**Servo-driven lifting system with two screw jacks**

**Who needs it**
- Machine builders who set conveyor heights and raise fixtures. They want one ready unit under a guided platform. It never lifts people.

**Goals and targets**
- Lift 5 kN at each of two points. Hold 10 kN at each with the power off, with at least 1.5 times the needed holding torque.
- Stroke at least 35 mm, at 40 mm/s or more under full load.
- Both points level within 0.3 mm, also if power fails in mid-stroke.
- One million full lifts.
- Position known after a power cut, without a reference run.

**Room and mass**
- At most 750 mm wide, 500 mm deep and 300 mm high; nothing below the frame's surface.
- At most 40 kg.

**What it fits**
- Lifting points 536 mm apart. At each, the frame has four M8 threads on a 100 mm square.
- Midway, a frame pad 5 mm higher has four M8 clearance holes on an 88 mm square.
- The platform has a 40 mm bore and six M6 threads on a 51 mm circle at each point. Its guides take side load and turning, and carry end buffers.
- The builder supplies the 220 V servo amplifier, 24 V, guards, and any support needed from above.

**Surroundings and standards**
- Indoors, 5 to 40 °C, dust and coolant mist. No lubricant may drip on goods.
- Bearings, keys and fasteners to DIN or ISO sizes.

**Business**
- 300 systems a year; factory cost under €2,400.
- We are a mid-sized drive maker with our own machining, gear cutting, grinding and assembly. Suppliers cover all usual kinds of casting, forging, sheet metal, welding, plastics, sintering, heat treatment and coating.

---

**What the platform asks of the drive**

At 40 mm/s, two loads of 5 kN need 400 W at the platform. The 10 kN held at each point must stay up with no power. Nothing may reach below the frame's surface, so everything has to stand on top of it.

**Keeping two points level**

1. **One motor, one solid line shaft.** Two servo motors could be kept in step electronically, but a power cut in mid-stroke breaks that link. They also put a second motor with brake and encoder into our cost, and a second amplifier into the builder's.

2. **A T layout.** The motor enters a right-angle gearbox midway between the jacks. Put in line at one end, the motor's 216 mm body would stretch a 663 mm wide system to about 880 mm, against a limit of 750. In the T it points forward, and the depth is 428 mm.

3. **The screw turns and the nut travels.** A rising screw would have to pass through its bearings at its full 25 mm, where a turning one needs only a 17 mm journal, so the jack would grow. Here the platform stops the nut from turning, and the lowest moving part stays 2 mm above the floor.

**From a motor turn to a millimetre of lift**

4. **Ball screws 25 x 5.** A trapezoidal 24 x 5 screw at a friction of 0.1 is about 41% efficient, so the screws would take 400 / 0.41 = 980 W. At 90%, ball screws take 440 W. They also suit a million lifts: (16.9 / 5)³ million = 39 million turns, against 16 million for a million double strokes of 41 mm. The price is that they run back under load.

5. **Bevel gears, 2:1 and 2.5:1.** The gearbox pair has 14 and 28 teeth of module 2.5, each jack pair 12 and 30 of module 2. At 3,000 rpm the screws turn at 600 rpm and lift at 50 mm/s. Worm jacks of 5:1 behind the same gearbox would give 25 mm/s.

6. **A 1.2 kW, 4 N m motor.** One motor turn lifts 1 mm, so 10 kN needs 10,000 x 0.001 / 2π = 1.6 N m, or 2.3 N m at an assumed 70% efficiency. Its multi-turn absolute encoder keeps the position through a power cut.

7. **A spring-set brake of 8 N m in the motor.** With 20 kN held and no help from friction, 20,000 x 0.001 / 2π = 3.2 N m runs back. The margin is 2.5.

8. **Same jacks, gears on opposite sides.** Facing jacks see opposite input rotation. One has its gear under the pinion, the other over it, with a spacer on the free side. Both screws can then be right-handed, and one sleeve with two keyways serves both jacks.

**Carrying 10 kN down to the foot**

9. **A drive sleeve between two taper roller bearings 32006.** The screw's shoulder sits on the sleeve. The load passes through the sleeve's collar, the gear or spacer, and the lower bearing into the housing floor. The screw's shoulder bears at about 44 MPa and the collar face at under 50 MPa.

10. **Line shaft 60 mm above the floor.** Lower seal, shim, bearing and gear room stack up to that height. The gearbox is a 110 mm cube, so its axis lies 55 mm above its base, and the frame's 5 mm pad makes up the rest.

11. **Nut travel of 49 mm.** The cap stops the nut below and a collar on the screw stops it above. The drive stops 4 mm inside each end, which leaves 41 mm.

**Joining three housings**

12. **Disc couplings, one pack of three 0.3 mm stainless discs each.** They have no rubber to wear and take up angular error. One pack cannot take parallel offset, so the builder must align the housings. How closely, also in the height of his pad, is still to be worked out and agreed with him. A second pack would allow offset, but adds pieces and cost.

13. **Pinions on paired taper bearings.** Each pinion overhangs two bearings set back to back in its own carrier or input housing. A ground spacer and circlip set their preload. Shims under the flanges and under the jacks' lower bearing cups set tooth contact and backlash.

**Making 300 a year**

- **Jack housings, caps and carriers:** sand-cast ductile iron, then machined. A housing cut from a solid 125 x 125 x 113 block would start at over 12 kg and end at about 3.5 kg. Die-casting tools would not pay at 600 housings. Casting asks for 1 degree of draft, fillets and walls of about 7 mm.
- **Gearbox body and adapter:** aluminium 6061-T6, milled from block, with no pattern to buy. Iron gearbox housings would add over 6 kg and use up most of the mass reserve.
- **Covers, input housing, neck and rings:** aluminium, turned.
- **Gears and pinions:** 20MnCr5, turned, cut on five axes, case hardened and lapped in pairs. The 68 mm housing bore lets the 60.8 mm jack gear pass.
- **Sleeve, output shaft, seal collars and stop collars:** 42CrMo4, turned and ground.
- **Loose support blocks:** sawn from 60 mm steel bar and slotted.
- **Discs and flange shims:** laser cut; the shims are then ground to the measured size.
- **Bought:** motor, ball screws and nuts, bearings, seals, O-rings, keys, circlips, screws, cup shims, breathers, screw plugs and nipples.

**Order of assembly**

1. Fit the gearbox plugs and breather, then the output shaft with gear and bearings.
2. Add covers with their seals, seal collars, and the rings that hide the screws.
3. Build the input unit. Fit it, then neck, adapter, clamp collar and motor.
4. In each jack, press in the port plugs and fit the lower shim and bearing cup. Lower in the sleeve with its gear, fit the cap, then press in the lower seal from below.
5. Turn the pinion into mesh with its carrier. Screw the stop collar onto the ball screw above its nut. Insert the ball screw and draw it down from below with its M10 screw.
6. Fit couplings and jacks, level the nuts and clamp the hubs. Fill with grease and oil.

**Check against the brief**

- **Lift 5 kN a point at 40 mm/s:** met; 50 mm/s at about 2.3 of 4 N m.
- **Holding torque:** met; 2.5 times at the brake. The motor-shaft clamp gives about 8 kN x 0.12 x 19 mm = 18 N m.
- **10 kN held at each point:** stresses are low where worked above; a proof load on the whole path is to be tested.
- **Stroke:** met, 49 - 2 x 4 = 41 mm against 35.
- **Level within 0.3 mm:** to be tested. Moving one pinion by a tooth shifts its nut 5 / 30 = 0.17 mm, so levelling is good to about 0.08 mm. Screw lead error and uneven load add to that.
- **Power failure in mid-stroke:** the shaft keeps both sides geared together; the 0.3 mm is to be tested here too.
- **One million lifts:** the screws have the life on paper; gears and bearings are to be tested.
- **Position after a power cut:** met by the absolute encoder.
- **Size:** met; 663 x 428 x 257 mm with breathers, against 750 x 500 x 300, nothing below the frame's surface.
- **Mass:** about 32 kg by estimate (motor 7, jacks 8 each, the rest 8 to 9), and 1.2 kg more for the two loose support blocks; to be weighed.
- **Frame and platform fits:** met; the jacks stand 2 x 268 = 536 mm apart, with foot holes on a 100 mm square, gearbox threads on 88 mm and nut holes on a 51 mm circle. The foot holes are 10 mm for M8, which leaves room to align. The frame's pad must end less than 125 mm in front of the line shaft, as the motor's adapter hangs 2.5 mm below the pad's top.
- **Supply:** met; 220 V motor, 24 V brake.
- **Temperature, dust, mist and drips:** lip seals close the shaft exits and O-rings the spigots, but the ball screws' own grease lies open; to be tested. If it drips or takes up dirt, each screw needs a cover, which isn't in the model.
- **Standard sizes:** met for bearings, fasteners and keys. The gears' hubs have room for keys of only 16 and 18 mm, shorter than DIN 6885 lists for the sections usual on 30 and 35 mm shafts. So they take the slimmer listed keys 6 x 6 x 16 and 8 x 7 x 18. With the brake's full 8 N m on one jack, its gear key carries 40 N m and bears at 40,000 / 15 / (10 x 2.5) = 107 MPa. The gearbox's carries 16 N m and bears at 16,000 / 17.5 / (10 x 3) = 30 MPa. Both are low for C45.
- **Cost:** not shown; supplier prices and our own hours must be added up against €2,400 before release. One motor, cast iron jacks and shared jack pieces serve it.

**Weak spots still open**

- The load hangs on one brake, because ball screws run back. So each jack comes with a loose steel block, 60 mm across and 44 mm high, with a 27 mm slot for the screw. It fits the 45 mm between cap and nut at the upper drive limit, and must be set there, with the drive locked off, before anyone reaches under the platform. At 10 kN the nut bears on it at about 23 MPa. The model leaves these blocks out.
- Without a stop at the top, a nut that overran the drive limits and the platform's buffers would run off and drop its load. So each screw has a stop collar there, 36 mm across to pass the platform's 40 mm bore. Its M20 x 1 thread is left-handed, as a nut that strikes the collar would unscrew a right-handed one. At the 25 kN of the drive limit, the screw sees 93 MPa in its 18.5 mm thread relief, the collar's thread under 120 MPa in shear, and the nut's face about 51 MPa. Whether the collar survives a motor still at full speed is open, and has to be worked out and tried before release; if it breaks, the load drops. It leaves 15 mm of the 17 mm screw end for a steady bearing.
- If one nut meets its cap at the 4 N m drive limit, up to 4 x 2π / 0.001 = 25 kN arises. The M10 end screw sees 430 MPa from this force alone; what its tightening adds is yet to be calculated. The nut touches the cap on a ring only 1 mm wide, at about 210 MPa, so this is an emergency stop only. A motor still at full speed strikes harder; whether the end screw survives that is open, and belongs in the same sums and trials as the stop collar. The builder must set the 4 N m limit in his amplifier.
- Screws and couplings are open and rely on the builder's guards.

design.py (build123d, millimetres) builds the pieces and their assembly, and ends with product, the parts list, where each made piece names the folder of its shop programs. Its other words: bodies: what moves as one, the first standing still; joins: how the copies of a body hold; joints: a tree, each at 0 in the pose drawn; holds_by: the pair that keeps a setting, or hand, or load; stops: copies that meet at the end of a range; couples: gears, screws, belts and cables; order: each copy with the way it comes from, and how far; show: about six seconds of the product at work; stands: false if it is held, hung or bolted down; mounted: what a wall, door or bench holds; part_of: the larger machine; carries: the load of its use; yearly: how many are made in a year; spec: the ratings, loads, sizes and flows of such a product; fills: oil, gas, sand, potting or vacuum in a vessel, not drawn. Part 1 of 2:

FILE: design.py
"""Lifting system: a servo motor, a right-angle gearbox, two disc couplings and two bevel-gear ball screw jacks."""
import math
from functools import cache

from build123d import *


JACK_X, AXIS_Z = 268, 60  # jack centres from the middle; height of the line shaft
FIT, TIGHT = 0.03, 0.01  # play of a spigot or undersize of an N7 bore; oversize of a k6 seat or undersize of a shaft's end
SHIM, SHIM_BLANK, SPACER, SPACER_BLANK = 0.8, 1.5, 3, 3.6  # each shim and pinion spacer is ground from its blank to the size measured at its place
DRAFT = math.tan(math.radians(1))  # on the castings' flat sides
CORD, GROOVE_W, GROOVE_DEEP, LEAD_IN = 2, 2.5, 1.55, 0.7  # O-rings on the spigots, and the 30 degree mouths of their bores
LEAD_IN_DEEP = LEAD_IN / math.tan(math.radians(30))
LIP_ANGLE, LIP_START = 20, {17: 15.8, 28: 25.3, 52: 48.3}  # the cone that leads a lip seal onto its track, and its small end for each track

# Jack housing
FOOT, FOOT_T, FOOT_R = 125, 12, 10
BOLT_PITCH, BOLT_HOLE, DOWEL_AT, DOWEL = 100, 10, 54, 6
BODY, SCALLOP_R, SHOULDER_Z, HOUSING_H, ROOT_R = 90, 18, 97, 113, 3
PAD, PAD_AT, PAD_CHAMFER = 65, 49, 5
PORT = 55
PORT_CORE, PLUG_T, PLUG_TIGHT = 48, 8, 0.08
ROOM, ROOM_FLOOR, ROOM_TOP, TOP_BORE = 76, 24, 98, 68
VENT_Z, DRAIN_Z, DRAIN_AT, DRAIN_BOSS, DRAIN_SEAT, DRAIN_SUNK, DRAIN_DEEP, PORT_THREAD = 82, 21, 48, 22, 15, 4.5, 16, 10  # ports M10 x 1
SUMP_AT, SUMP_W, SUMP_L = 34, 6, 14  # a pocket in the floor, into which the drain opens
PLATE_W, PLATE_H, PLATE_T, PLATE_R, PLATE_Z = 54, 42, 0.8, 4, 52
TAP_DEEP, DRILL_DEEP = 13, 16  # M6 in the iron

# Cap and drive sleeve
CAP_D, CAP_T, CAP_BOSS, CAP_TOP, CAP_BORE, CAP_CIRCLE, CAP_FILLET = 92, 8, 60, 132, 37, 80, 2
CAP_Z = HOUSING_H + SHIM
CAP_GROOVE, CAP_PLAY = 105, 0.07
NIPPLE_TURN, NIPPLE_THREAD, NIPPLE_DEEP, NIPPLE_DUCT = 105, 5, 8, 3  # a nipple at the back of the rim feeds the upper bearing and seal
SLEEVE_D, TAPER_OD, TAPER_T, TAPER_CUP, TAPER_SHOULDER = TAPER = (30, 55, 17, 13, 48)  # 32006: bore, outside, width, the cup's width and its shoulder
SPAN, COLLAR_HALF, COLLAR_D, HUB_D = 30, 13, 36, 46  # bearings and collar from the pinion's axis
CUP_LOW, CUP_HIGH = AXIS_Z - SPAN - TAPER_T, AXIS_Z + SPAN + TAPER_T
CUP_SHIM = (45, TAPER_OD, 0.5)  # DIN 988 rings, stacked in steps of 0.05, set the gear's height; one is drawn
CUP_SEAT = CUP_LOW - CUP_SHIM[2]
MAIN_SEAL = (28, 47, 7)  # its tracks are smaller than the seats, so that gear and cones pass clear of them
LOW_SEAL_Z, HIGH_SEAL_Z = CUP_SEAT - MAIN_SEAL[2], 125
SLEEVE_LOW, SLEEVE_TOP, RECESS_D, RECESS_Z = 2, 126, 22, 18
GEAR_KEY, GEAR_KEY_AT = (6, 6, 16), (COLLAR_HALF + SPAN) / 2  # slimmer than usual for the shaft, as DIN 6885 lists no 8 x 7 this short

# Ball screw 25 x 5; the nut's flange is DIN 69051 form B
SCREW_D, LEAD, BALL, THREAD_TOP, JOURNAL, SCREW_TOP = 25, 5, 3.175, 232, 17, 257
UNDERCUT_D, UNDERCUT_W = 18.5, 2
STOP_D, STOP_L, STOP_THREAD, STOP_CIRCLE = 36, 10, 20, 28  # the stop collar's thread M20 x 1 is left-handed, so that a nut that strikes the collar tightens it
TAIL_Z, TAIL_KEY, TAIL_KEY_Z = RECESS_Z + 1, (5, 5, 25), 106
END_SCREW, END_DEEP, END_WASHER_T = (10, 25), 24, 5
NUT_D, NUT_L, NUT_FLANGE, NUT_T, NUT_FLATS, NUT_CIRCLE, NUT_HOLE, NUT_Z = 40, 51, 62, 10, 48, 51, 6.6, 198
LOWER, RAISE = CAP_TOP + NUT_L - NUT_Z, THREAD_TOP - NUT_Z
OVERRUN = 4  # the drive's limits, kept by the absolute encoder, lie this far inside both ends and leave a working stroke of 41; it is limited to 4 N m, and stops in 3

# Input carrier and pinion shaft, measured from the screw's axis
FLANGE_AT, FLANGE_END, FLANGE_PITCH, TUBE_D, CARRIER_END = PAD_AT + SHIM, 55, 50, 57, 116
RIB_R, RIB_CIRCLE, RIB_L = 5, 54, 19
GREASE_AT, GREASE_SEAT, GREASE_FLAT, GREASE_THREAD = 69, 15, 26.5, 8  # port M8 x 1
PINION_BEARING, PINION_FRONT, PINION_REAR = (20, 42, 15, 12, 36), 35, 80  # two 32004, back to back
PINION_CLIP, PINION_TRACK, PINION_SEAL, CARRIER_GROOVE = (19, 1.2, 4, 2.6), 102, (17, 42, 7), 42  # DIN 471: groove, thickness, lug and back
INPUT_D, INPUT_STEP, INPUT_END, INPUT_KEY = 15, 119, 149, (5, 5, 25)  # keyed shaft 15, DIN 6885
INPUT_KEY_AT = (INPUT_STEP + INPUT_END) / 2

# Spiral bevel pairs: module, pinion teeth, gear teeth, face width
JACK_PAIR, BOX_PAIR = (2, 12, 30, 10), (2.5, 14, 28, 12)
PRESSURE, SPIRAL, ADDENDUM, DEDENDUM, SHIFT, BACKLASH, CROWN = 20, 30, 0.85, 1.1, 0.3, 0.12, 0.02

# Gearbox, measured from its centre
CUBE, CUBE_PITCH, CUBE_THREAD, CUBE_DEEP = 110, 88, 8, 26  # M8 in each corner
OIL_PORTS, OIL_TAP = (30, -6, -33), 12  # heights of the filler with its breather, the level plug and the drain in the back face
BOX_BORE, BOX_CIRCLE, BOX_GROOVE, BOX_TAP, BOX_DRILL = 74, 84, 47, 16, 19
BOX_FACE = CUBE / 2 + SHIM
COVER_D, COVER_END, RING_D, RING_STEP, RING_BORE, RING_T = 108, 71, 98, 85, 63, 4  # the ring's thickness
RING_PLAY, RING_CORD, RING_GROOVE, RING_REBATE = 0.15, 1.5, (95.4, 2), (71, 2)  # an O-ring holds the ring, and a hook in the rebate draws it off
OUT_BEARING, OUT_SPAN, OUT_SEAL, COVER_BORE, COVER_SEAT = (35, 62, 14), 36, (52, 65, 8), 56, 61.5  # 6007
OUT_SHOULDER, OUT_GEAR_AT, OUT_GEAR_KEY, OUT_SEAT_END = 42, 17.5, (8, 7, 18), 55
OUT_THREAD, OUT_STEP, OUT_D, OUT_END, OUT_KEY, OUT_KEY_AT = 33, 72, 22, 110, (6, 6, 32), 92  # keyed shaft 22, DIN 6885
PIN_CIRCLE, PIN_HOLE, PIN_DEEP = 44, 4.5, 6
SEAM, NECK_STEP, NECK_D, NECK_END = 70, 97, 101, 125
IN_BEARING, IN_FRONT, IN_REAR, IN_CLIP, IN_TRACK = TAPER, 40, 66, (28.6, 1.5, 5, 3.5), 91  # two 32006, back to back
OIL_WAY = (5, 5)  # a groove under both cups leads oil between the bearings and back from the seal
IN_SEAL, IN_SEAL_AT, IN_SPIGOT, IN_END, IN_SEAT, NECK_BORE, NECK_GROOVE = (28, 40, 7), 108, 70, 85, 63.5, 60, 78
SOCKET_D, SOCKET_FROM, SOCKET_END, SOCKET_FLOOR, SOCKET_SLIT, SLIT = 23, 115, 136, 84, 2.2, 1
CLAMP_D, CLAMP_T, CLAMP_X, CLAMP_SEAT, CLAMP_PIN = 46, 11, 17.5, 7, (2, 12)
CLAMP_AT = SOCKET_END - CLAMP_T / 2
ADAPTER, ADAPTER_CHAMFER, ADAPTER_END, ADAPTER_SEAT, ACCESS, ACCESS_DEEP = 115, 7, 142, 129, 8, 12  # screw seats and the plug's thread

# Servo motor, 110 frame: spigot 95, four M8 on 130, shaft 19 x 55
MOTOR, MOTOR_CIRCLE, SPIGOT, SPIGOT_H, MOTOR_SHAFT, MOTOR_SHAFT_L = 110, 130, 95, 5, 19, 55
MOTOR_FLANGE, MOTOR_L, ENCODER_D, ENCODER_L = 12, 163, 68, 53

# Disc couplings
COUPLING_X, HUB_FLANGE, HUB_T, HUB_BOSS, HUB_L = 115, 56, 4, 38, 19.5
DISC_CIRCLE, DISC_T, DISCS, DISC_BORE, DISC_R, DISC_HOLE = 46, 0.3, 3, 25, 4, 5.5  # thickness, number and bore of the discs
BUSH_D, BUSH_T, HEAD_HOLE = 7.5, 2.5, 7.8
BUSH_BORE, BUSH_SEAT = 4.2, 0.8  # each bush fits a seat in its hub and the reamed holes of the pack, and so centres them
HUB_SCREW_Y, HUB_SCREW_Z, HUB_SCREW_SEAT, CROSS_SLIT_Z, HUB_WEB = 14.5, 13, 6, 5, 16
HUB_GAP = BUSH_T + DISCS * DISC_T / 2  # from the middle of the pack to each hub

KEYWAY = {5: (3, 2.3), 6: (3.5, 2.8), 8: (4, 3.3), 10: (5, 3.3)}  # DIN 6885: depth in shaft and hub by key width
CAP_SCREW = {4: (7, 3), 5: (8.5, 4), 6: (10, 5), 8: (13, 6), 10: (16, 8)}  # ISO 4762: head and key
CLEAR = {4: (4.5, 7.5), 5: (5.5, 9), 6: (6.6, 11)}  # clearance hole and counterbore
WASHER, LOCK_WASHER = 1.6, 1.6
LOW = (Align.CENTER, Align.CENTER, Align.MIN)
HIGH = (Align.CENTER, Align.CENTER, Align.MAX)


def chamfered(section):
    """A half section of (diameter, z) corners; a third figure is the chamfer at that corner."""
    points = []
    for before, (d, z, *size), after in zip(section[-1:] + section, section, section[1:] + section):
        for other in (before, after) if size else ():
            way = Vector((other[0] - d) / 2, other[1] - z).normalized() * size[0]
            points.append((d + 2 * way.X, z + way.Y))
        points += [] if size else [(d, z)]
    return points


def turned(section):
    with BuildPart() as body:
        with BuildSketch(Plane.XZ):
            Polygon(*[(d / 2, z) for d, z in chamfered(section)], align=None)
        revolve(axis=Axis.Z)
    return body.part


def tube(bore, outside, start, end, edge=0.3):
    return [(bore, start, edge), (outside, start, edge), (outside, end, edge), (bore, end, edge)]


def groove(d, other_d, start, width):
    return turned([(d, start), (other_d, start), (other_d, start + width), (d, start + width)])


def o_ring_groove(spigot, at):
    return groove(spigot - 2 * GROOVE_DEEP, spigot, at - GROOVE_W / 2, GROOVE_W)


def lip_cone(track, z, way):
    """The two corners of a seal's lead-in: its small end at z, and the track's edge that way from it."""
    start = LIP_START[track]
    return [(start, z), (track, z + way * (track - start) / 2 / math.tan(math.radians(LIP_ANGLE)))]


def cup_seats(bearing, seat, front, rear, end):
    """The bore for two taper roller bearings whose cups lie back to back on a shoulder, from its rear end forward."""
    back = front + bearing[2]
    return [(seat, end, 0.7), (seat, rear), (bearing[4], rear), (bearing[4], back), (seat, back), (seat, front, 0.7)]


def pinion_spacer(bearing, rear):
    """Between the rear cone and its circlip; it is ground to take up the pair's play, with 0.01 of preload."""
    return tube(bearing[0] + 0.1, bearing[0] + 8, rear + bearing[2], rear + bearing[2] + SPACER, 0.2)


def clip_groove(bearing, rear, clip):
    """Start, width and floor of the groove behind that spacer; the circlip lies on its rear flank."""
    return rear + bearing[2] + SPACER - 0.1, clip[1] + 0.1, clip[0]


def key_seat(d, key, z):
    """The floor of a shaft's keyway on its +X side; a key's length runs along the shaft."""
    return Plane((d / 2 - KEYWAY[key[0]][0], 0, z), x_dir=(0, 0, 1), z_dir=(1, 0, 0))


def shaft_keyway(d, key, z):
    with BuildPart() as slot:
        with BuildSketch(key_seat(d, key, z)):
            SlotOverall(key[2], key[0])
        extrude(amount=key[1])
    return slot.part


def hub_keyway(d, key):
    return Box(d / 2 + KEYWAY[key[0]][1], key[0], 300, align=(Align.MIN, Align.CENTER, Align.CENTER), mode=Mode.PRIVATE)


def circle_of(d, count, start=0):
    return [(d / 2 * math.cos(a), d / 2 * math.sin(a)) for a in (math.radians(start + 360 * k / count) for k in range(count))]


def square_of(pitch):
    return [(x * pitch / 2, y * pitch / 2) for x, y in ((1, 1), (-1, 1), (-1, -1), (1, -1))]


def octagon(side, corner):
    a, b = side / 2, side / 2 - corner
    return [(a, b), (b, a), (-b, a), (-a, b), (-a, -b), (-b, -a), (b, -a), (a, -b)]


class Bevel:
    """One wheel of a spiral bevel pair: apex at the origin, axis Z. The pinion is left-handed with a gap on +X, the gear has a tooth there."""

    def __init__(self, pair, pinion):
        self.module, small, large, width = pair
        self.teeth, self.sign = (small, 1) if pinion else (large, -1)
        self.cone = math.atan2(self.teeth, small + large - self.teeth)
        self.heel = self.module * math.hypot(small, large) / 2
        self.toe, self.crown = self.heel - width, CROWN * pinion
        self.tip, self.root = self.module * (ADDENDUM + self.sign * SHIFT), self.module * (self.sign * SHIFT - DEDENDUM)

    def at(self, distance, height):
        """Diameter and z at a cone distance, and at a height over the pitch cone that is measured at the heel."""
        h = height * distance / self.heel
        return 2 * (distance * math.sin(self.cone) + h * math.cos(self.cone)), distance * math.cos(self.cone) - h * math.sin(self.cone)

    def half_gap(self, height):
        """Half the angle of a gap between spherical involutes."""
        pressure = math.atan(math.tan(math.radians(PRESSURE)) / math.cos(math.radians(SPIRAL)))
        base = math.asin(math.sin(self.cone) * math.cos(pressure))
        involute = lambda a: math.acos(math.cos(a) / math.cos(base)) / math.sin(base) - math.acos(math.tan(base) / math.tan(a))
        at_pitch = (math.pi / 2 - 2 * self.sign * SHIFT * math.tan(pressure) + BACKLASH / 2 / self.module) / self.teeth
        return at_pitch + involute(max(base, self.cone + math.atan(height / self.heel))) - involute(self.cone)

    def twist(self, distance):
        """How far the spiral has turned a gap at that distance from the apex."""
        return -self.sign * math.tan(math.radians(SPIRAL)) * math.log(distance / self.heel) / math.sin(self.cone)

    def gap_section(self, distance):
        plane = Plane((distance * math.sin(self.cone), 0, distance * math.cos(self.cone)), x_dir=(0, 1, 0), z_dir=(math.sin(self.cone), 0, math.cos(self.cone)))
        eased = self.crown * ((2 * distance - self.toe - self.heel) / (self.heel - self.toe)) ** 2 / plane.origin.X  # the flanks fall away toward toe and heel

        def point(height, side):
            (d, z), spot = self.at(distance, height), plane.origin
            for _ in range(3):  # tips and roots lie further from the apex than the pitch cone, and so further along the spiral
                turn = side * (self.half_gap(height) + eased) + self.twist(spot.length) - self.twist(distance)
                ray = Vector(d / 2 * math.cos(turn), d / 2 * math.sin(turn), z)
                spot = ray * (distance / ray.dot(plane.z_dir))
            return spot

        low, high = self.root + 0.22 * self.module, self.tip + 0.1 * self.module
        left, right = ([point(low + (high - low) * k / 4, side) for k in range(5)] for side in (-1, 1))
        edges = [Edge.make_spline(left), Edge.make_three_point_arc(left[-1], point(high + 0.3, 0), right[-1]), Edge.make_spline(right[::-1]), Edge.make_three_point_arc(right[0], point(self.root, 0), left[0])]
        return Wire(edges).rotate(Axis.Z, math.degrees(self.twist(distance)) + (180 / self.teeth if self.sign < 0 else 0))

    def gaps(self):
        start, end = self.toe - 2.5, self.heel * 1.15
        gap = Solid.make_loft([self.gap_section(start + (end - start) * k / 4) for k in range(5)])
        return [gap.rotate(Axis.Z, 360 * k / self.teeth) for k in range(self.teeth)]

    def head(self, back):
        """The half section of a pinion's head, from the axis to its shoulder."""
        pitch = self.at(self.heel, 0)
        return [(0, self.at(self.toe, self.tip)[1]), self.at(self.toe, self.tip), self.at(self.heel, self.tip), pitch, (pitch[0], back)]

    def blank(self, bore, front, hub, back):
        """The half section of a gear with a dished front and a hub behind."""
        toe, rim = self.at(self.toe, self.tip), self.at(self.heel, -3.5 * self.module)
        dish = toe[0] - 2 * (front - toe[1]) / math.tan(self.cone)
        return [(bore, front, 0.5), (dish, front), toe, self.at(self.heel, self.tip), rim, (hub, rim[1]), (hub, back, 0.5), (bore, back, 0.5)]


JACK_PINION, JACK_GEAR, BOX_PINION, BOX_GEAR = (Bevel(pair, pinion) for pair in (JACK_PAIR, BOX_PAIR) for pinion in (True, False))


# ---------------------------------------------------------------- jack

def ridged(points):
    """An outline whose two sides along Y are drafted both ways from a parting on y = 0."""
    outline = []
    for (x, y), (next_x, next_y) in zip(points, points[1:] + points):
        lean = math.copysign(abs(y) * DRAFT / 2, x) * (abs(x) == max(p[0] for p in points))
        outline += [(x - lean, y)] + [(x + lean, 0)] * (x == next_x and y == -next_y)
    return outline


def housing_casting():
    """The outside of the housing, parted on y = 0."""
    with BuildPart() as casting:
        with BuildSketch(Plane.XY.offset(SHOULDER_Z)) as plan:
            Polygon(*ridged(square_of(BODY)), align=None)
            with Locations(*square_of(BOLT_PITCH)):
                Circle(SCALLOP_R, mode=Mode.SUBTRACT)  # room for the foot bolts' spanner
        extrude(amount=FOOT_T / 2 - SHOULDER_Z)
        corners = sorted((Vector(v.X, v.Y) for v in plan.sketch.vertices()), key=lambda v: math.atan2(v.Y, v.X))
        on_rim = lambda v: v.normalized() * BODY / 2 + Vector(0, 0, HOUSING_H)
        rim = Wire([Edge.make_three_point_arc(on_rim(a), on_rim(a + b), on_rim(b)) for a, b in zip(corners, corners[1:] + corners)])
        add(Solid.make_loft([plan.sketch.wire(), rim], ruled=True))
        with BuildPart():
            with BuildSketch() as foot:
                Polygon(*ridged(square_of(FOOT)), align=None)
                fillet([v for v in foot.vertices() if abs(v.Y) > 1], FOOT_R)
            extrude(amount=2 * FOOT_T)
            with BuildSketch(Plane.YZ):
                rise = FOOT / 4 * DRAFT
                Polygon((-FOOT / 2, 0), (FOOT / 2, 0), (FOOT / 2, FOOT_T - rise), (0, FOOT_T + rise), (-FOOT / 2, FOOT_T - rise), align=None)
            extrude(amount=FOOT, both=True, mode=Mode.INTERSECT)
        fillet([e for e in casting.edges() if abs(e.center().Z - FOOT_T) < 1 and max(abs(e.center().X), abs(e.center().Y)) < PAD_AT], ROOT_R)
        for side in (1, -1):
            with BuildSketch(Plane((0, side * (BODY / 2 - 1), AXIS_Z), z_dir=(0, side, 0))):
                Polygon(*octagon(PAD, PAD_CHAMFER), align=None)
            extrude(amount=PAD_AT - BODY / 2 + 1, taper=1)
            with BuildSketch(Plane((side * PAD_AT, 0, AXIS_Z), x_dir=(0, 0, -1), z_dir=(1, 0, 0))):
                Polygon(*ridged(octagon(PAD, PAD_CHAMFER)), align=None)
            extrude(amount=-side * (PAD_AT - BODY / 2 + 2))
        with BuildSketch(Plane.XY.offset(FOOT_T / 2)):
            Polygon((0, DRAIN_BOSS / 2), (DRAIN_BOSS / 2 * DRAFT - DRAIN_AT, DRAIN_BOSS / 2), (-DRAIN_AT, 0), (DRAIN_BOSS / 2 * DRAFT - DRAIN_AT, -DRAIN_BOSS / 2), (0, -DRAIN_BOSS / 2), align=None)
        extrude(amount=AXIS_Z / 2)
    return casting.part


def housing_room(stock=0):
    """The half section of the cored room and, with that stock on them, of the bores above and below it."""
    seal, cup, top = (d - 2 * stock for d in (MAIN_SEAL[1], TAPER_OD, TOP_BORE))
    return [(0, 0), (seal, 0), (seal, CUP_SEAT + stock), (cup, CUP_SEAT + 3 * stock), (cup, ROOM_FLOOR), (ROOM, ROOM_FLOOR, 3), (ROOM, ROOM_TOP - 6), (top, ROOM_TOP + 1.5 * stock), (top, HOUSING_H), (0, HOUSING_H)]


def housing_sump():
    with BuildPart() as sump:
        with BuildSketch(Plane((-SUMP_AT, 0, DRAIN_Z - PORT_THREAD / 2 - 0.5))):
            SlotOverall(SUMP_L, SUMP_W, rotation=90)
        extrude(amount=SUMP_L)
    return sump.part


@cache
def make_housing():
    inner, outer = Plane((PAD_AT, 0, AXIS_Z), z_dir=(1, 0, 0)), Plane((-PAD_AT, 0, 0), x_dir=(0, -1, 0), z_dir=(-1, 0, 0))
    with BuildPart() as housing:
        add(housing_casting())
        add([turned(housing_room()), housing_sump()], mode=Mode.SUBTRACT)
        with Locations(Plane.XY.reverse()):
            CounterSinkHole(MAIN_SEAL[1] / 2, MAIN_SEAL[1] / 2 + LEAD_IN, CUP_SEAT, 60)
        with Locations((0, 0, ROOM_FLOOR)):
            CounterSinkHole(TAPER_OD / 2, TAPER_OD / 2 + LEAD_IN, ROOM_FLOOR - CUP_SEAT, 60)
        with Locations(*[(x, y, FOOT_T + 1) for x, y in square_of(BOLT_PITCH)]):
            Hole(BOLT_HOLE / 2, FOOT_T + 1)
        with Locations(*circle_of(2 * DOWEL_AT, 4)):
            Cylinder(DOWEL / 2, FOOT_T + 2, align=LOW, mode=Mode.SUBTRACT)
        with Locations((0, 0, HOUSING_H)):
            CounterSinkHole(TOP_BORE / 2, TOP_BORE / 2 + LEAD_IN, HOUSING_H - ROOM_TOP, 60)
            with Locations(*circle_of(CAP_CIRCLE, 6)):
                Hole(3, TAP_DEEP)
        with Locations(*[Plane((0, side * PAD_AT, AXIS_Z), z_dir=(0, side, 0)) for side in (1, -1)]):
            CounterBoreHole(PORT_CORE / 2, PORT / 2, PLUG_T, PAD_AT)
        with Locations(inner):
            CounterSinkHole(PORT / 2, PORT / 2 + LEAD_IN, PAD_AT, 60)
            with Locations(*square_of(FLANGE_PITCH)):
                Hole(3, TAP_DEEP)
        with Locations(outer):
            with Locations((0, VENT_Z)):
                Hole(PORT_THREAD / 2, DRAIN_DEEP)
            with Locations((0, DRAIN_Z)):
                CounterBoreHole(PORT_THREAD / 2, DRAIN_SEAT / 2, DRAIN_SUNK, DRAIN_DEEP)
                Hole(PORT_THREAD / 2 - 0.5, DRAIN_DEEP + 2)
    return housing.part


PORT_PLUG = [(0, 0), (PORT + PLUG_TIGHT, 0, 0.8), (PORT + PLUG_TIGHT, PLUG_T, 0.5), (0, PLUG_T)]


def make_port_plug():
    return turned(PORT_PLUG)


def make_nameplate():
    with BuildPart() as plate:
        with BuildSketch():
            RectangleRounded(PLATE_W, PLATE_H, PLATE_R)
        extrude(amount=PLATE_T)
    return plate.part


CAP_LOW = CUP_HIGH - TAPER_CUP
CAP_OUTSIDE = [(TOP_BORE - CAP_PLAY, CAP_LOW, 1), (TOP_BORE - CAP_PLAY, CAP_Z), (CAP_D, CAP_Z, 0.3), (CAP_D, CAP_Z + CAP_T, 0.3), (CAP_BOSS, CAP_Z + CAP_T), (CAP_BOSS, CAP_TOP, 0.7)]
NIPPLE_Z = CAP_Z + CAP_T / 2
CAP_INSIDE = [(CAP_BORE, CAP_TOP), (CAP_BORE, HIGH_SEAL_Z), (MAIN_SEAL[1], HIGH_SEAL_Z), (MAIN_SEAL[1], NIPPLE_Z + 2), (TAPER_SHOULDER, NIPPLE_Z + 1), (TAPER_SHOULDER, CUP_HIGH),
              (TAPER_OD, CUP_HIGH), (TAPER_OD, CAP_LOW, 0.5)]
NIPPLE = Plane(Rot(0, 0, NIPPLE_TURN) * Plane((CAP_D / 2, 0, NIPPLE_Z), x_dir=(0, 1, 0), z_dir=(1, 0, 0)).location)


def make_cap():
    with BuildPart() as cap:
        add(turned(CAP_OUTSIDE + CAP_INSIDE))
        fillet([e for e in cap.edges().filter_by(GeomType.CIRCLE) if abs(e.radius - CAP_BOSS / 2) < 0.01 and e.arc_center.Z < CAP_Z + CAP_T + 0.01], CAP_FILLET)
        add(o_ring_groove(TOP_BORE, CAP_GROOVE), mode=Mode.SUBTRACT)
        with Locations(*[(x, y, CAP_Z + CAP_T) for x, y in circle_of(CAP_CIRCLE, 6)]):
            Hole(CLEAR[6][0] / 2, CAP_T)
        with Locations(NIPPLE):
            CounterBoreHole(NIPPLE_DUCT / 2, NIPPLE_THREAD / 2, NIPPLE_DEEP, CAP_D / 2)
    return cap.part


def make_round_shim(outside, bore, places, screw):
    with BuildPart() as shim:
        with BuildSketch():
            Circle(outside / 2)
            Circle(bore / 2 + 0.25, mode=Mode.SUBTRACT)
            with Locations(*places):
                Circle(CLEAR[screw][0] / 2, mode=Mode.SUBTRACT)
        extrude(amount=SHIM)
    return shim.part


def make_cap_shim():
    return make_round_shim(BODY, TOP_BORE, circle_of(CAP_CIRCLE, 6), 6)


def make_carrier_shim():
    with BuildPart() as shim:
        with BuildSketch():
            Polygon(*octagon(PAD, PAD_CHAMFER), align=None)
            Circle(PORT / 2 + 0.25, mode=Mode.SUBTRACT)
            with Locations(*square_of(FLANGE_PITCH)):
                Circle(CLEAR[6][0] / 2, mode=Mode.SUBTRACT)
        extrude(amount=SHIM)
    return shim.part


def carrier_casting():
    """The outside of the carrier, parted on x = 0 through two of its ribs."""
    with BuildPart() as rib:
        Cylinder(RIB_R, RIB_L + RIB_R, align=HIGH)
        fillet(rib.edges().sort_by(Axis.Z)[0], RIB_R - 0.5)
    with BuildPart() as casting:
        with BuildSketch(Plane.XY.offset(FLANGE_AT)):
            Polygon(*ridged(octagon(PAD, PAD_CHAMFER)), align=None, rotation=90)
        extrude(amount=FLANGE_END - FLANGE_AT)
        add(turned([(0, PINION_FRONT), (PORT - FIT, PINION_FRONT, 0.7), (PORT - FIT, FLANGE_AT), (TUBE_D, FLANGE_END), (TUBE_D, CARRIER_END), (0, CARRIER_END)]))
        with Locations(*[(x, y, CARRIER_END) for x, y in circle_of(RIB_CIRCLE, 6, 30)]):
            add(rib.part)
    return casting.part


CARRIER_BORE = cup_seats(PINION_BEARING, PINION_BEARING[1], PINION_FRONT, PINION_REAR, CARRIER_END)


def make_carrier():
    with BuildPart() as carrier:
        add(carrier_casting())
        add(turned([(0, PINION_FRONT), (0, CARRIER_END)] + [corner[:2] for corner in CARRIER_BORE]), mode=Mode.SUBTRACT)
        rims = carrier.edges().filter_by(GeomType.CIRCLE).filter_by(lambda e: abs(e.radius - PINION_BEARING[1] / 2) < 0.01).sort_by(Axis.Z)
        chamfer([rims.first, rims.last], CARRIER_BORE[0][2])
        add(o_ring_groove(PORT, CARRIER_GROOVE), mode=Mode.SUBTRACT)
        with Locations(*[(x, y, FLANGE_END) for x, y in square_of(FLANGE_PITCH)]):
            Hole(CLEAR[6][0] / 2, FLANGE_END)
        with Locations(Plane((0, TUBE_D / 2, GREASE_AT), z_dir=(0, 1, 0))):
            CounterBoreHole(GREASE_THREAD / 2, GREASE_SEAT / 2, TUBE_D / 2 - GREASE_FLAT, TUBE_D / 2)
    return carrier.part


PINION_TRACK_END = lip_cone(PINION_SEAL[0], INPUT_STEP, -1)[::-1] + [(INPUT_D - TIGHT, INPUT_STEP)]
PINION_SHAFT = JACK_PINION.head(PINION_FRONT) + [
    (PINION_BEARING[0] + TIGHT, PINION_FRONT), (PINION_BEARING[0] + TIGHT, PINION_TRACK, 0.5), (PINION_SEAL[0], PINION_TRACK), *PINION_TRACK_END, (INPUT_D - TIGHT, INPUT_END, 0.7), (0, INPUT_END)]
PINION_GROOVE = clip_groove(PINION_BEARING, PINION_REAR, PINION_CLIP)


def shaft_groove(start, width, floor):
    return groove(floor, floor + 4, start, width)


@cache
def make_pinion_shaft():
    with BuildPart() as shaft:
        add(turned(PINION_SHAFT))
        add(shaft_groove(*PINION_GROOVE), mode=Mode.SUBTRACT)
        add(shaft_keyway(INPUT_D, INPUT_KEY, INPUT_KEY_AT), mode=Mode.SUBTRACT)
        add(JACK_PINION.gaps(), mode=Mode.SUBTRACT)
    return shaft.part


PINION_SPACER = pinion_spacer(PINION_BEARING, PINION_REAR)
GEAR_SPACER = tube(SLEEVE_D + 0.2, COLLAR_D + 2, COLLAR_HALF, SPAN)
JACK_GEAR_BLANK = JACK_GEAR.blank(SLEEVE_D, COLLAR_HALF, HUB_D, SPAN)


def make_pinion_spacer():
    return turned(PINION_SPACER)


def make_gear_spacer():
    return turned(GEAR_SPACER)


@cache
def make_jack_gear():
    with BuildPart() as gear:
        add(turned(JACK_GEAR_BLANK))
        add(hub_keyway(SLEEVE_D, GEAR_KEY), mode=Mode.SUBTRACT)
        add(JACK_GEAR.gaps(), mode=Mode.SUBTRACT)
    return gear.part


SLEEVE_TRACKS = lip_cone(MAIN_SEAL[0], SLEEVE_LOW, 1) + [(MAIN_SEAL[0], CUP_LOW)], [(MAIN_SEAL[0], CUP_HIGH)] + lip_cone(MAIN_SEAL[0], SLEEVE_TOP, -1)[::-1]
SLEEVE_OUTSIDE = [*SLEEVE_TRACKS[0], (SLEEVE_D + TIGHT, CUP_LOW, 0.5), (SLEEVE_D + TIGHT, AXIS_Z - COLLAR_HALF), (COLLAR_D, AXIS_Z - COLLAR_HALF, 0.3), (COLLAR_D, AXIS_Z + COLLAR_HALF, 0.3),
                  (SLEEVE_D + TIGHT, AXIS_Z + COLLAR_HALF), (SLEEVE_D + TIGHT, CUP_HIGH, 0.5), *SLEEVE_TRACKS[1]]
SLEEVE_INSIDE = [(JOURNAL, SLEEVE_TOP, 0.5), (JOURNAL, RECESS_Z), (RECESS_D, RECESS_Z), (RECESS_D, SLEEVE_LOW, 0.5)]


def make_drive_sleeve():
    with BuildPart() as sleeve:
        add(turned(SLEEVE_OUTSIDE + SLEEVE_INSIDE))
        for side in (1, -1):  # the gear goes over or under the pinion
            add(shaft_keyway(SLEEVE_D, GEAR_KEY, AXIS_Z + side * GEAR_KEY_AT).rotate(Axis.Z, 180), mode=Mode.SUBTRACT)
        add(hub_keyway(JOURNAL, TAIL_KEY), mode=Mode.SUBTRACT)
    return sleeve.part


END_WASHER = tube(END_SCREW[0] + 0.5, RECESS_D - 0.4, RECESS_Z - END_WASHER_T, RECESS_Z)


def make_end_washer():
    return turned(END_WASHER)


STOP_COLLAR = tube(STOP_THREAD, STOP_D, THREAD_TOP, THREAD_TOP + STOP_L)


def make_stop_collar():
    with BuildPart() as collar:
        add(turned(STOP_COLLAR))
        with Locations(*[(x, y, THREAD_TOP + STOP_L) for x, y in circle_of(STOP_CIRCLE, 2)]):
            Hole(PIN_HOLE / 2, PIN_DEEP)  # for a pin spanner
    return collar.part


# ---------------------------------------------------------------- gearbox

CUBE_FACES = [Plane(Vector(way) * CUBE / 2, z_dir=way) for way in ((1, 0, 0), (-1, 0, 0), (0, -1, 0), (0, 1, 0), (0, 0, 1), (0, 0, -1))]
BACK_FACE = Plane((0, CUBE / 2, 0), x_dir=(-1, 0, 0), z_dir=(0, 1, 0))
BOX_SCREWS, NECK_SCREWS = circle_of(BOX_CIRCLE, 4, 45), circle_of(BOX_CIRCLE, 4)


def make_gearbox_body():
    with BuildPart() as body:
        Box(CUBE, CUBE, CUBE)
        with Locations(*CUBE_FACES[:3]):
            CounterSinkHole(BOX_BORE / 2, BOX_BORE / 2 + LEAD_IN, CUBE / 2, 60)
            with Locations(*BOX_SCREWS):
                Hole(2.5, BOX_TAP)
        with Locations(*CUBE_FACES):
            with Locations(*square_of(CUBE_PITCH)):
                Hole(CUBE_THREAD / 2, CUBE_DEEP)
        with Locations(BACK_FACE):
            with Locations(*[(0, z) for z in OIL_PORTS]):
                CounterBoreHole(PORT_THREAD / 2 - 0.5, PORT_THREAD / 2, OIL_TAP, CUBE / 2)
    return body.part


def make_gearbox_shim():
    return make_round_shim(COVER_D, BOX_BORE, BOX_SCREWS, 5)


RING_AT, OUT_BACK = COVER_END - RING_T, OUT_SPAN + OUT_BEARING[2]
COVER_OUTSIDE = [(BOX_BORE - FIT, OUT_SPAN, 1), (BOX_BORE - FIT, BOX_FACE), (COVER_D, BOX_FACE, 0.3), (COVER_D, COVER_END, 0.5)]
COVER_INSIDE = [(RING_D + 0.8, COVER_END), (RING_D, COVER_END - 0.9), (RING_D, RING_AT), (OUT_SEAL[1], RING_AT, 0.5), (OUT_SEAL[1], RING_AT - OUT_SEAL[2]), (COVER_BORE, RING_AT - OUT_SEAL[2]),
                (COVER_BORE, OUT_BACK), (OUT_BEARING[1], OUT_BACK), (OUT_BEARING[1], OUT_SPAN, 0.5)]  # the seat is H7, and slides over its bearing


def make_output_cover():
    with BuildPart() as cover:
        add(turned(COVER_OUTSIDE + COVER_INSIDE))
        add(o_ring_groove(BOX_BORE, BOX_GROOVE), mode=Mode.SUBTRACT)
        with Locations(*[(x, y, RING_AT) for x, y in BOX_SCREWS]):
            CounterBoreHole(CLEAR[5][0] / 2, CLEAR[5][1] / 2, RING_AT - COVER_SEAT, RING_AT - BOX_FACE)
    return cover.part


RING_MIDDLE = RING_AT + RING_T / 2
BLANKING_RING = [(RING_BORE, RING_AT + RING_REBATE[1]), (RING_REBATE[0], RING_AT + RING_REBATE[1]), (RING_REBATE[0], RING_AT), (RING_D - RING_PLAY, RING_AT, 0.3), (RING_D - RING_PLAY, COVER_END),
                 (RING_STEP, COVER_END), (RING_STEP, COVER_END - 0.6), (RING_BORE, COVER_END - 0.6, 0.3)]


def make_blanking_ring():
    with BuildPart() as blank:
        add(turned(BLANKING_RING))
        add(shaft_groove(RING_MIDDLE - RING_GROOVE[1] / 2, RING_GROOVE[1], RING_GROOVE[0]), mode=Mode.SUBTRACT)
    return blank.part


OUT_THREAD_AT, OUT_RELIEF = OUT_SEAT_END + 3, OUT_THREAD - 2.25
OUT_TIP = [(OUT_BEARING[0] + TIGHT, OUT_SEAT_END, 0.5), (OUT_THREAD, OUT_SEAT_END), (OUT_THREAD, OUT_STEP, 1), (OUT_D - TIGHT, OUT_STEP), (OUT_D - TIGHT, OUT_END, 1), (0, OUT_END)]
OUTPUT_SHAFT = [(d, -z, *edge) for d, z, *edge in OUT_TIP[::-1]] + [
    (OUT_BEARING[0] + TIGHT, -OUT_SPAN), (OUT_SHOULDER, -OUT_SPAN, 0.5), (OUT_SHOULDER, OUT_GEAR_AT, 0.5), (OUT_BEARING[0] + TIGHT, OUT_GEAR_AT)] + OUT_TIP
OUT_GEAR_KEY_AT = (OUT_GEAR_AT + OUT_SPAN) / 2


def make_output_shaft():
    with BuildPart() as shaft:
        add(turned(OUTPUT_SHAFT))
        for z in (OUT_SEAT_END, -OUT_THREAD_AT):  # thread reliefs
            add(shaft_groove(z, OUT_THREAD_AT - OUT_SEAT_END, OUT_RELIEF), mode=Mode.SUBTRACT)
        for z in (OUT_KEY_AT, -OUT_KEY_AT):
            add(shaft_keyway(OUT_D, OUT_KEY, z), mode=Mode.SUBTRACT)
        add(shaft_keyway(OUT_BEARING[0], OUT_GEAR_KEY, OUT_GEAR_KEY_AT), mode=Mode.SUBTRACT)
    return shaft.part


OUTPUT_GEAR_BLANK = BOX_GEAR.blank(OUT_BEARING[0], OUT_GEAR_AT, OUT_SHOULDER + 6, OUT_SPAN)


@cache
def make_output_gear():
    with BuildPart() as gear:
        add(turned(OUTPUT_GEAR_BLANK))
        add(hub_keyway(OUT_BEARING[0], OUT_GEAR_KEY), mode=Mode.SUBTRACT)
        add(BOX_GEAR.gaps(), mode=Mode.SUBTRACT)
    return gear.part


COLLAR_CONE = lip_cone(OUT_SEAL[0], OUT_BACK + 2, 1)  # the collar is screwed in through its seal
COLLAR_OUTSIDE = [(OUT_SHOULDER, OUT_BACK, 0.3), (OUT_SHOULDER, OUT_BACK + 2), *COLLAR_CONE, (OUT_SEAL[0], COVER_END, 1)]
COLLAR_INSIDE = [(OUT_THREAD, COVER_END), (OUT_THREAD, OUT_THREAD_AT), (OUT_BEARING[0] + 0.1, OUT_THREAD_AT), (OUT_BEARING[0] + 0.1, OUT_BACK, 0.3)]


def make_seal_collar():
    with BuildPart() as collar:
        add(turned(COLLAR_OUTSIDE + COLLAR_INSIDE))
        with Locations(*[(x, y, COVER_END) for x, y in circle_of(PIN_CIRCLE, 2, 90)]):
            Hole(PIN_HOLE / 2, PIN_DEEP)  # for a pin spanner
    return collar.part


INPUT_HOUSING = [(BOX_BORE - FIT, IN_FRONT, 1), (BOX_BORE - FIT, BOX_FACE), (COVER_D, BOX_FACE, 0.3), (COVER_D, SEAM, 0.5), (IN_SPIGOT - FIT, SEAM), (IN_SPIGOT - FIT, IN_END, 1),
                 *cup_seats(IN_BEARING, IN_BEARING[1] - FIT, IN_FRONT, IN_REAR, IN_END)]


def make_input_housing():
    with BuildPart() as housing:
        add(turned(INPUT_HOUSING))
        add([o_ring_groove(BOX_BORE, BOX_GROOVE), o_ring_groove(IN_SPIGOT, NECK_GROOVE)], mode=Mode.SUBTRACT)
        add(hub_keyway(IN_BEARING[1], OIL_WAY), mode=Mode.SUBTRACT)
        with Locations(*[(x, y, SEAM) for x, y in BOX_SCREWS]):
            CounterBoreHole(CLEAR[5][0] / 2, CLEAR[5][1] / 2, SEAM - IN_SEAT, SEAM - BOX_FACE)
        with Locations(*[(x, y, SEAM) for x, y in NECK_SCREWS]):
            Hole(2.5, SEAM - BOX_FACE)
    return housing.part


NECK_OUTSIDE = [(COVER_D, SEAM, 0.5), (COVER_D, NECK_STEP, 0.5), (NECK_D, NECK_STEP), (NECK_D, NECK_END, 0.3), (IN_SPIGOT - FIT, NECK_END), (IN_SPIGOT - FIT, NECK_END + 1.5, 0.3)]
NECK_INSIDE = [(NECK_BORE, NECK_END + 1.5, 0.3), (NECK_BORE, IN_SEAL_AT + 2), (IN_SEAL[1] - 6, IN_SEAL_AT + 2), (IN_SEAL[1] - 6, IN_SEAL_AT), (IN_SEAL[1], IN_SEAL_AT),
               (IN_SEAL[1], IN_SEAL_AT - IN_SEAL[2] - 1, 0.5), (IN_SPIGOT, IN_SEAL_AT - IN_SEAL[2] - 1), (IN_SPIGOT, SEAM + LEAD_IN_DEEP), (IN_SPIGOT + 2 * LEAD_IN, SEAM)]


def make_neck():
    with BuildPart() as neck:
        add(turned(NECK_OUTSIDE + NECK_INSIDE))
        with Locations(*[(x, y, NECK_END) for x, y in NECK_SCREWS]):
            Hole(CLEAR[5][0] / 2, NECK_END - SEAM)
    return neck.part


ADAPTER_RECESS = ADAPTER_END - SPIGOT_H - 0.5


def make_adapter():
    with BuildPart() as plate:
        with BuildSketch(Plane.XY.offset(NECK_END)):
            Polygon(*octagon(ADAPTER, ADAPTER_CHAMFER), align=None)
        extrude(amount=ADAPTER_END - NECK_END)
        with Locations((0, 0, ADAPTER_END)):
            CounterBoreHole(IN_SPIGOT / 2, SPIGOT / 2, ADAPTER_END - ADAPTER_RECESS)
            with Locations(*circle_of(MOTOR_CIRCLE, 4, 45)):
                Hole(4)
            with Locations(*NECK_SCREWS):
                CounterBoreHole(CLEAR[5][0] / 2, CLEAR[5][1] / 2, ADAPTER_END - ADAPTER_SEAT)
        with Locations(Plane((CLAMP_X, ADAPTER / 2, CLAMP_AT), z_dir=(0, 1, 0))):
            CounterBoreHole(6.8 / 2, ACCESS / 2, ACCESS_DEEP, ADAPTER / 2)  # for the key to the clamp screw
    return plate.part


IN_CONE = lip_cone(IN_SEAL[0], SOCKET_FROM, -1)[::-1]
CLAMP_SHOULDER = (LIP_START[IN_SEAL[0]], SOCKET_END - CLAMP_T)  # it keeps the clamp screw under the adapter's hole
INPUT_PINION = BOX_PINION.head(IN_FRONT) + [
    (IN_BEARING[0] + TIGHT, IN_FRONT), (IN_BEARING[0] + TIGHT, IN_TRACK, 0.5), (IN_SEAL[0], IN_TRACK), *IN_CONE, CLAMP_SHOULDER,
    (SOCKET_D - FIT, CLAMP_SHOULDER[1]), (SOCKET_D - FIT, SOCKET_END, 0.3), (MOTOR_SHAFT, SOCKET_END, 0.5), (MOTOR_SHAFT, SOCKET_FLOOR), (0, SOCKET_FLOOR)]
IN_GROOVE, SOCKET_RELIEF = clip_groove(IN_BEARING, IN_REAR, IN_CLIP), (SOCKET_FLOOR, 3, MOTOR_SHAFT + 0.5)


@cache
def make_input_pinion():
    with BuildPart() as pinion:
        add(turned(INPUT_PINION))
        add([shaft_groove(*IN_GROOVE), groove(0, SOCKET_RELIEF[2], *SOCKET_RELIEF[:2])], mode=Mode.SUBTRACT)
        with BuildSketch(Plane.YZ):
            with Locations((0, SOCKET_END)):
                SlotOverall(2 * (SOCKET_END - SOCKET_FROM), SOCKET_SLIT, rotation=90)
        extrude(amount=SOCKET_D, both=True, mode=Mode.SUBTRACT)
        add(BOX_PINION.gaps(), mode=Mode.SUBTRACT)
    return pinion.part


INPUT_SPACER = pinion_spacer(IN_BEARING, IN_REAR)


def make_input_spacer():
    return turned(INPUT_SPACER)


CLAMP_RING = tube(SOCKET_D, CLAMP_D, CLAMP_SHOULDER[1], SOCKET_END, 0.2)
CLAMP_PIN_TIP = Plane((-MOTOR_SHAFT / 2 - 0.5, 0, CLAMP_AT), z_dir=(-1, 0, 0))  # the pin stands in the socket's slit and keeps the collar's slit in line with it


def clamp_screw_hole(size, seat, reach):
    """Counterbore, clearance and thread for a screw that comes down Z across a slit at z = 0."""
    return turned([(0, reach), (CLEAR[size][1], reach), (CLEAR[size][1], seat), (CLEAR[size][0], seat), (CLEAR[size][0], 0), (size, 0), (size, -reach), (0, -reach)])


def make_clamp_collar():
    with BuildPart() as collar:
        add(turned(CLAMP_RING))
        Box(CLAMP_D, SLIT, 300, align=(Align.MIN, Align.CENTER, Align.CENTER), mode=Mode.SUBTRACT)
        with Locations(Plane((CLAMP_X, 0, CLAMP_AT), z_dir=(0, 1, 0))):
            add(clamp_screw_hole(5, CLAMP_SEAT, CLAMP_D), mode=Mode.SUBTRACT)
        with Locations(CLAMP_PIN_TIP):
            Cylinder(CLAMP_PIN[0] / 2, CLAMP_D, align=LOW, mode=Mode.SUBTRACT)
    return collar.part


# ---------------------------------------------------------------- couplings

DISC_SCREWS = circle_of(DISC_CIRCLE, 4, 45)
HUB_OUTSIDE = [(HUB_FLANGE, 0, 0.4), (HUB_FLANGE, HUB_T, 0.4), (HUB_BOSS, HUB_T), (HUB_BOSS, HUB_L, 0.4)]
BUSH_NECK, BUSH_LOW, BUSH_HIGH = DISC_HOLE - 2 * TIGHT, 0.1 - BUSH_SEAT, BUSH_T + DISCS * DISC_T + BUSH_SEAT - 0.1
DISC_BUSH = [(BUSH_BORE, BUSH_LOW), (BUSH_NECK, BUSH_LOW), (BUSH_NECK, 0), (BUSH_D, 0), (BUSH_D, BUSH_T, 0.1), (BUSH_NECK, BUSH_T), (BUSH_NECK, BUSH_HIGH, 0.2), (BUSH_BORE, BUSH_HIGH)]
DISC_WASHER = [(DISC_HOLE + 0.1, 0), (BUSH_D, 0, 0.1), (BUSH_D, BUSH_T, 0.1), (BUSH_BORE, BUSH_T), (BUSH_BORE, BUSH_SEAT + 0.1), (DISC_HOLE + 0.1, BUSH_SEAT + 0.1)]


def make_hub(bore, key):
    with BuildPart() as hub:
        add(turned(HUB_OUTSIDE + [(bore, HUB_L, 0.4), (bore, 0, 0.4)]))
        add(hub_keyway(bore, key), mode=Mode.SUBTRACT)
        for place, d in zip(DISC_SCREWS, (4, HEAD_HOLE) * 2):  # two threads, and room for the other hub's two screw heads
            with Locations(place):
                Cylinder(d / 2, HUB_T, align=LOW, mode=Mode.SUBTRACT)
        with Locations(*DISC_SCREWS[::2]):
            Cylinder(DISC_HOLE / 2, BUSH_SEAT, align=LOW, mode=Mode.SUBTRACT)
        with Locations((0, 0, CROSS_SLIT_Z)):
            Box(SLIT, HUB_FLANGE, HUB_L, align=LOW, mode=Mode.SUBTRACT)
            with GridLocations(0, HUB_WEB + HUB_BOSS, 1, 2):
                Box(HUB_BOSS, HUB_BOSS, SLIT, align=LOW, mode=Mode.SUBTRACT)
        with Locations(*[Plane((0, side * HUB_SCREW_Y, HUB_SCREW_Z), z_dir=(1, 0, 0)) for side in (1, -1)]):
            add(clamp_screw_hole(4, HUB_SCREW_SEAT, HUB_BOSS), mode=Mode.SUBTRACT)
    return hub.part


def make_gearbox_hub():
    return make_hub(OUT_D, OUT_KEY)


def make_jack_hub():
    return make_hub(INPUT_D, INPUT_KEY)


DISC_SIDE = DISC_CIRCLE / math.sqrt(2) + 2 * DISC_R


def make_disc(hole=DISC_HOLE):
    with BuildPart() as disc:
        with BuildSketch():
            RectangleRounded(DISC_SIDE, DISC_SIDE, DISC_R)
            Circle(DISC_BORE / 2, mode=Mode.SUBTRACT)
            with Locations(*DISC_SCREWS):
                Circle(hole / 2, mode=Mode.SUBTRACT)
        extrude(amount=DISC_T)
    return disc.part


def make_disc_bush():
    return turned(DISC_BUSH)


def make_disc_washer():  # its recess takes the end of the bush's neck
    return turned(DISC_WASHER)

# ---------------------------------------------------------------- bought parts

@cache
def make_ball_screw():
    with BuildPart() as screw:
        add(turned([(0, TAIL_Z), (JOURNAL - TIGHT, TAIL_Z, 0.7), (JOURNAL - TIGHT, SLEEVE_TOP), (SCREW_D, SLEEVE_TOP), (SCREW_D, THREAD_TOP, 1.2), (STOP_THREAD, THREAD_TOP), (STOP_THREAD, THREAD_TOP + STOP_L, 0.5), (JOURNAL, THREAD_TOP + STOP_L), (JOURNAL, SCREW_TOP, 1), (0, SCREW_TOP)]))
        start, radius = SLEEVE_TOP + 2.5, SCREW_D / 2 + 0.2
        with BuildSketch(Plane.XZ, mode=Mode.PRIVATE) as track:
            with Locations((radius, 0)):
                Circle(BALL * 0.52)
        one_turn = Solid.sweep(track.sketch.face(), Edge.make_helix(LEAD, LEAD, radius), is_frenet=True)
        for k in range(int((THREAD_TOP - start) / LEAD) + 2):
            add(Pos(0, 0, start + k * LEAD) * one_turn, mode=Mode.SUBTRACT)
        add(shaft_keyway(JOURNAL, TAIL_KEY, TAIL_KEY_Z).rotate(Axis.Z, 180), mode=Mode.SUBTRACT)
        add(shaft_groove(THREAD_TOP, UNDERCUT_W, UNDERCUT_D), mode=Mode.SUBTRACT)
        with Locations((0, 0, SCREW_TOP)):
            CounterSinkHole(2.5, 4, 12)
        with Locations((0, 0, TAIL_Z)):
            Cylinder(END_SCREW[0] / 2, END_DEEP, align=LOW, mode=Mode.SUBTRACT)
    return screw.part


def make_ball_nut():  # its balls and their returns are left out
    with BuildPart() as nut:
        add(turned([(SCREW_D, -NUT_L), (NUT_D, -NUT_L, 0.5), (NUT_D, -NUT_T), (NUT_FLANGE, -NUT_T, 0.3), (NUT_FLANGE, 0, 0.3), (SCREW_D, 0)]))
        Box(NUT_FLANGE, NUT_FLATS, 2 * NUT_L, mode=Mode.INTERSECT)
        with Locations(*circle_of(NUT_CIRCLE, 4, 45), *circle_of(NUT_CIRCLE, 2)):
            Hole(NUT_HOLE / 2, NUT_T)
    return nut.part


def fourfold(points):
    """An outline from one eighth of it, which runs from the Y axis to the diagonal."""
    quarter = points + [(y, x) for x, y in points[::-1]]
    return [(x * c + y * s, y * c - x * s) for c, s in ((1, 0), (0, 1), (-1, 0), (0, -1)) for x, y in quarter]


MOTOR_RIBS = [(15, 54), (15, 52.5), (19, 52.5), (19, 54), (22, 54), (22, 48), (28, 48), (28, 54), (31, 54), (31, 51), (33, 51), (33, 48), (35, 48), (35, 45), (36.5, 45), (36.5, 41)]
MOTOR_SHIELD = [(34, 55), (34, 43)]
ENCODER_FINS, POWER_BOX, BOX_WIDE, LID_T, SOCKET_AT = (11.5, 15.5, 19.5), (78, 31), 32, 2.5, (134, 194)


def make_motor_socket():
    """A round socket on its square flange, with its dust cap and the cap's strap; it points along Z."""
    with BuildPart() as socket:
        Box(28, 28, 3, align=LOW)
        add(turned([(0, 3), (22, 3), (22, 7), (25, 7), (25, 22), (28, 22, 0.5), (28, 25, 0.5), (0, 25)]))
        with BuildSketch(Plane.YZ):
            with Locations((10, 14)):
                Circle(12)
                Circle(10, mode=Mode.SUBTRACT)
                Rectangle(24, 24, align=(Align.MAX, Align.CENTER), mode=Mode.SUBTRACT)
        extrude(amount=2, both=True)
    return socket.part
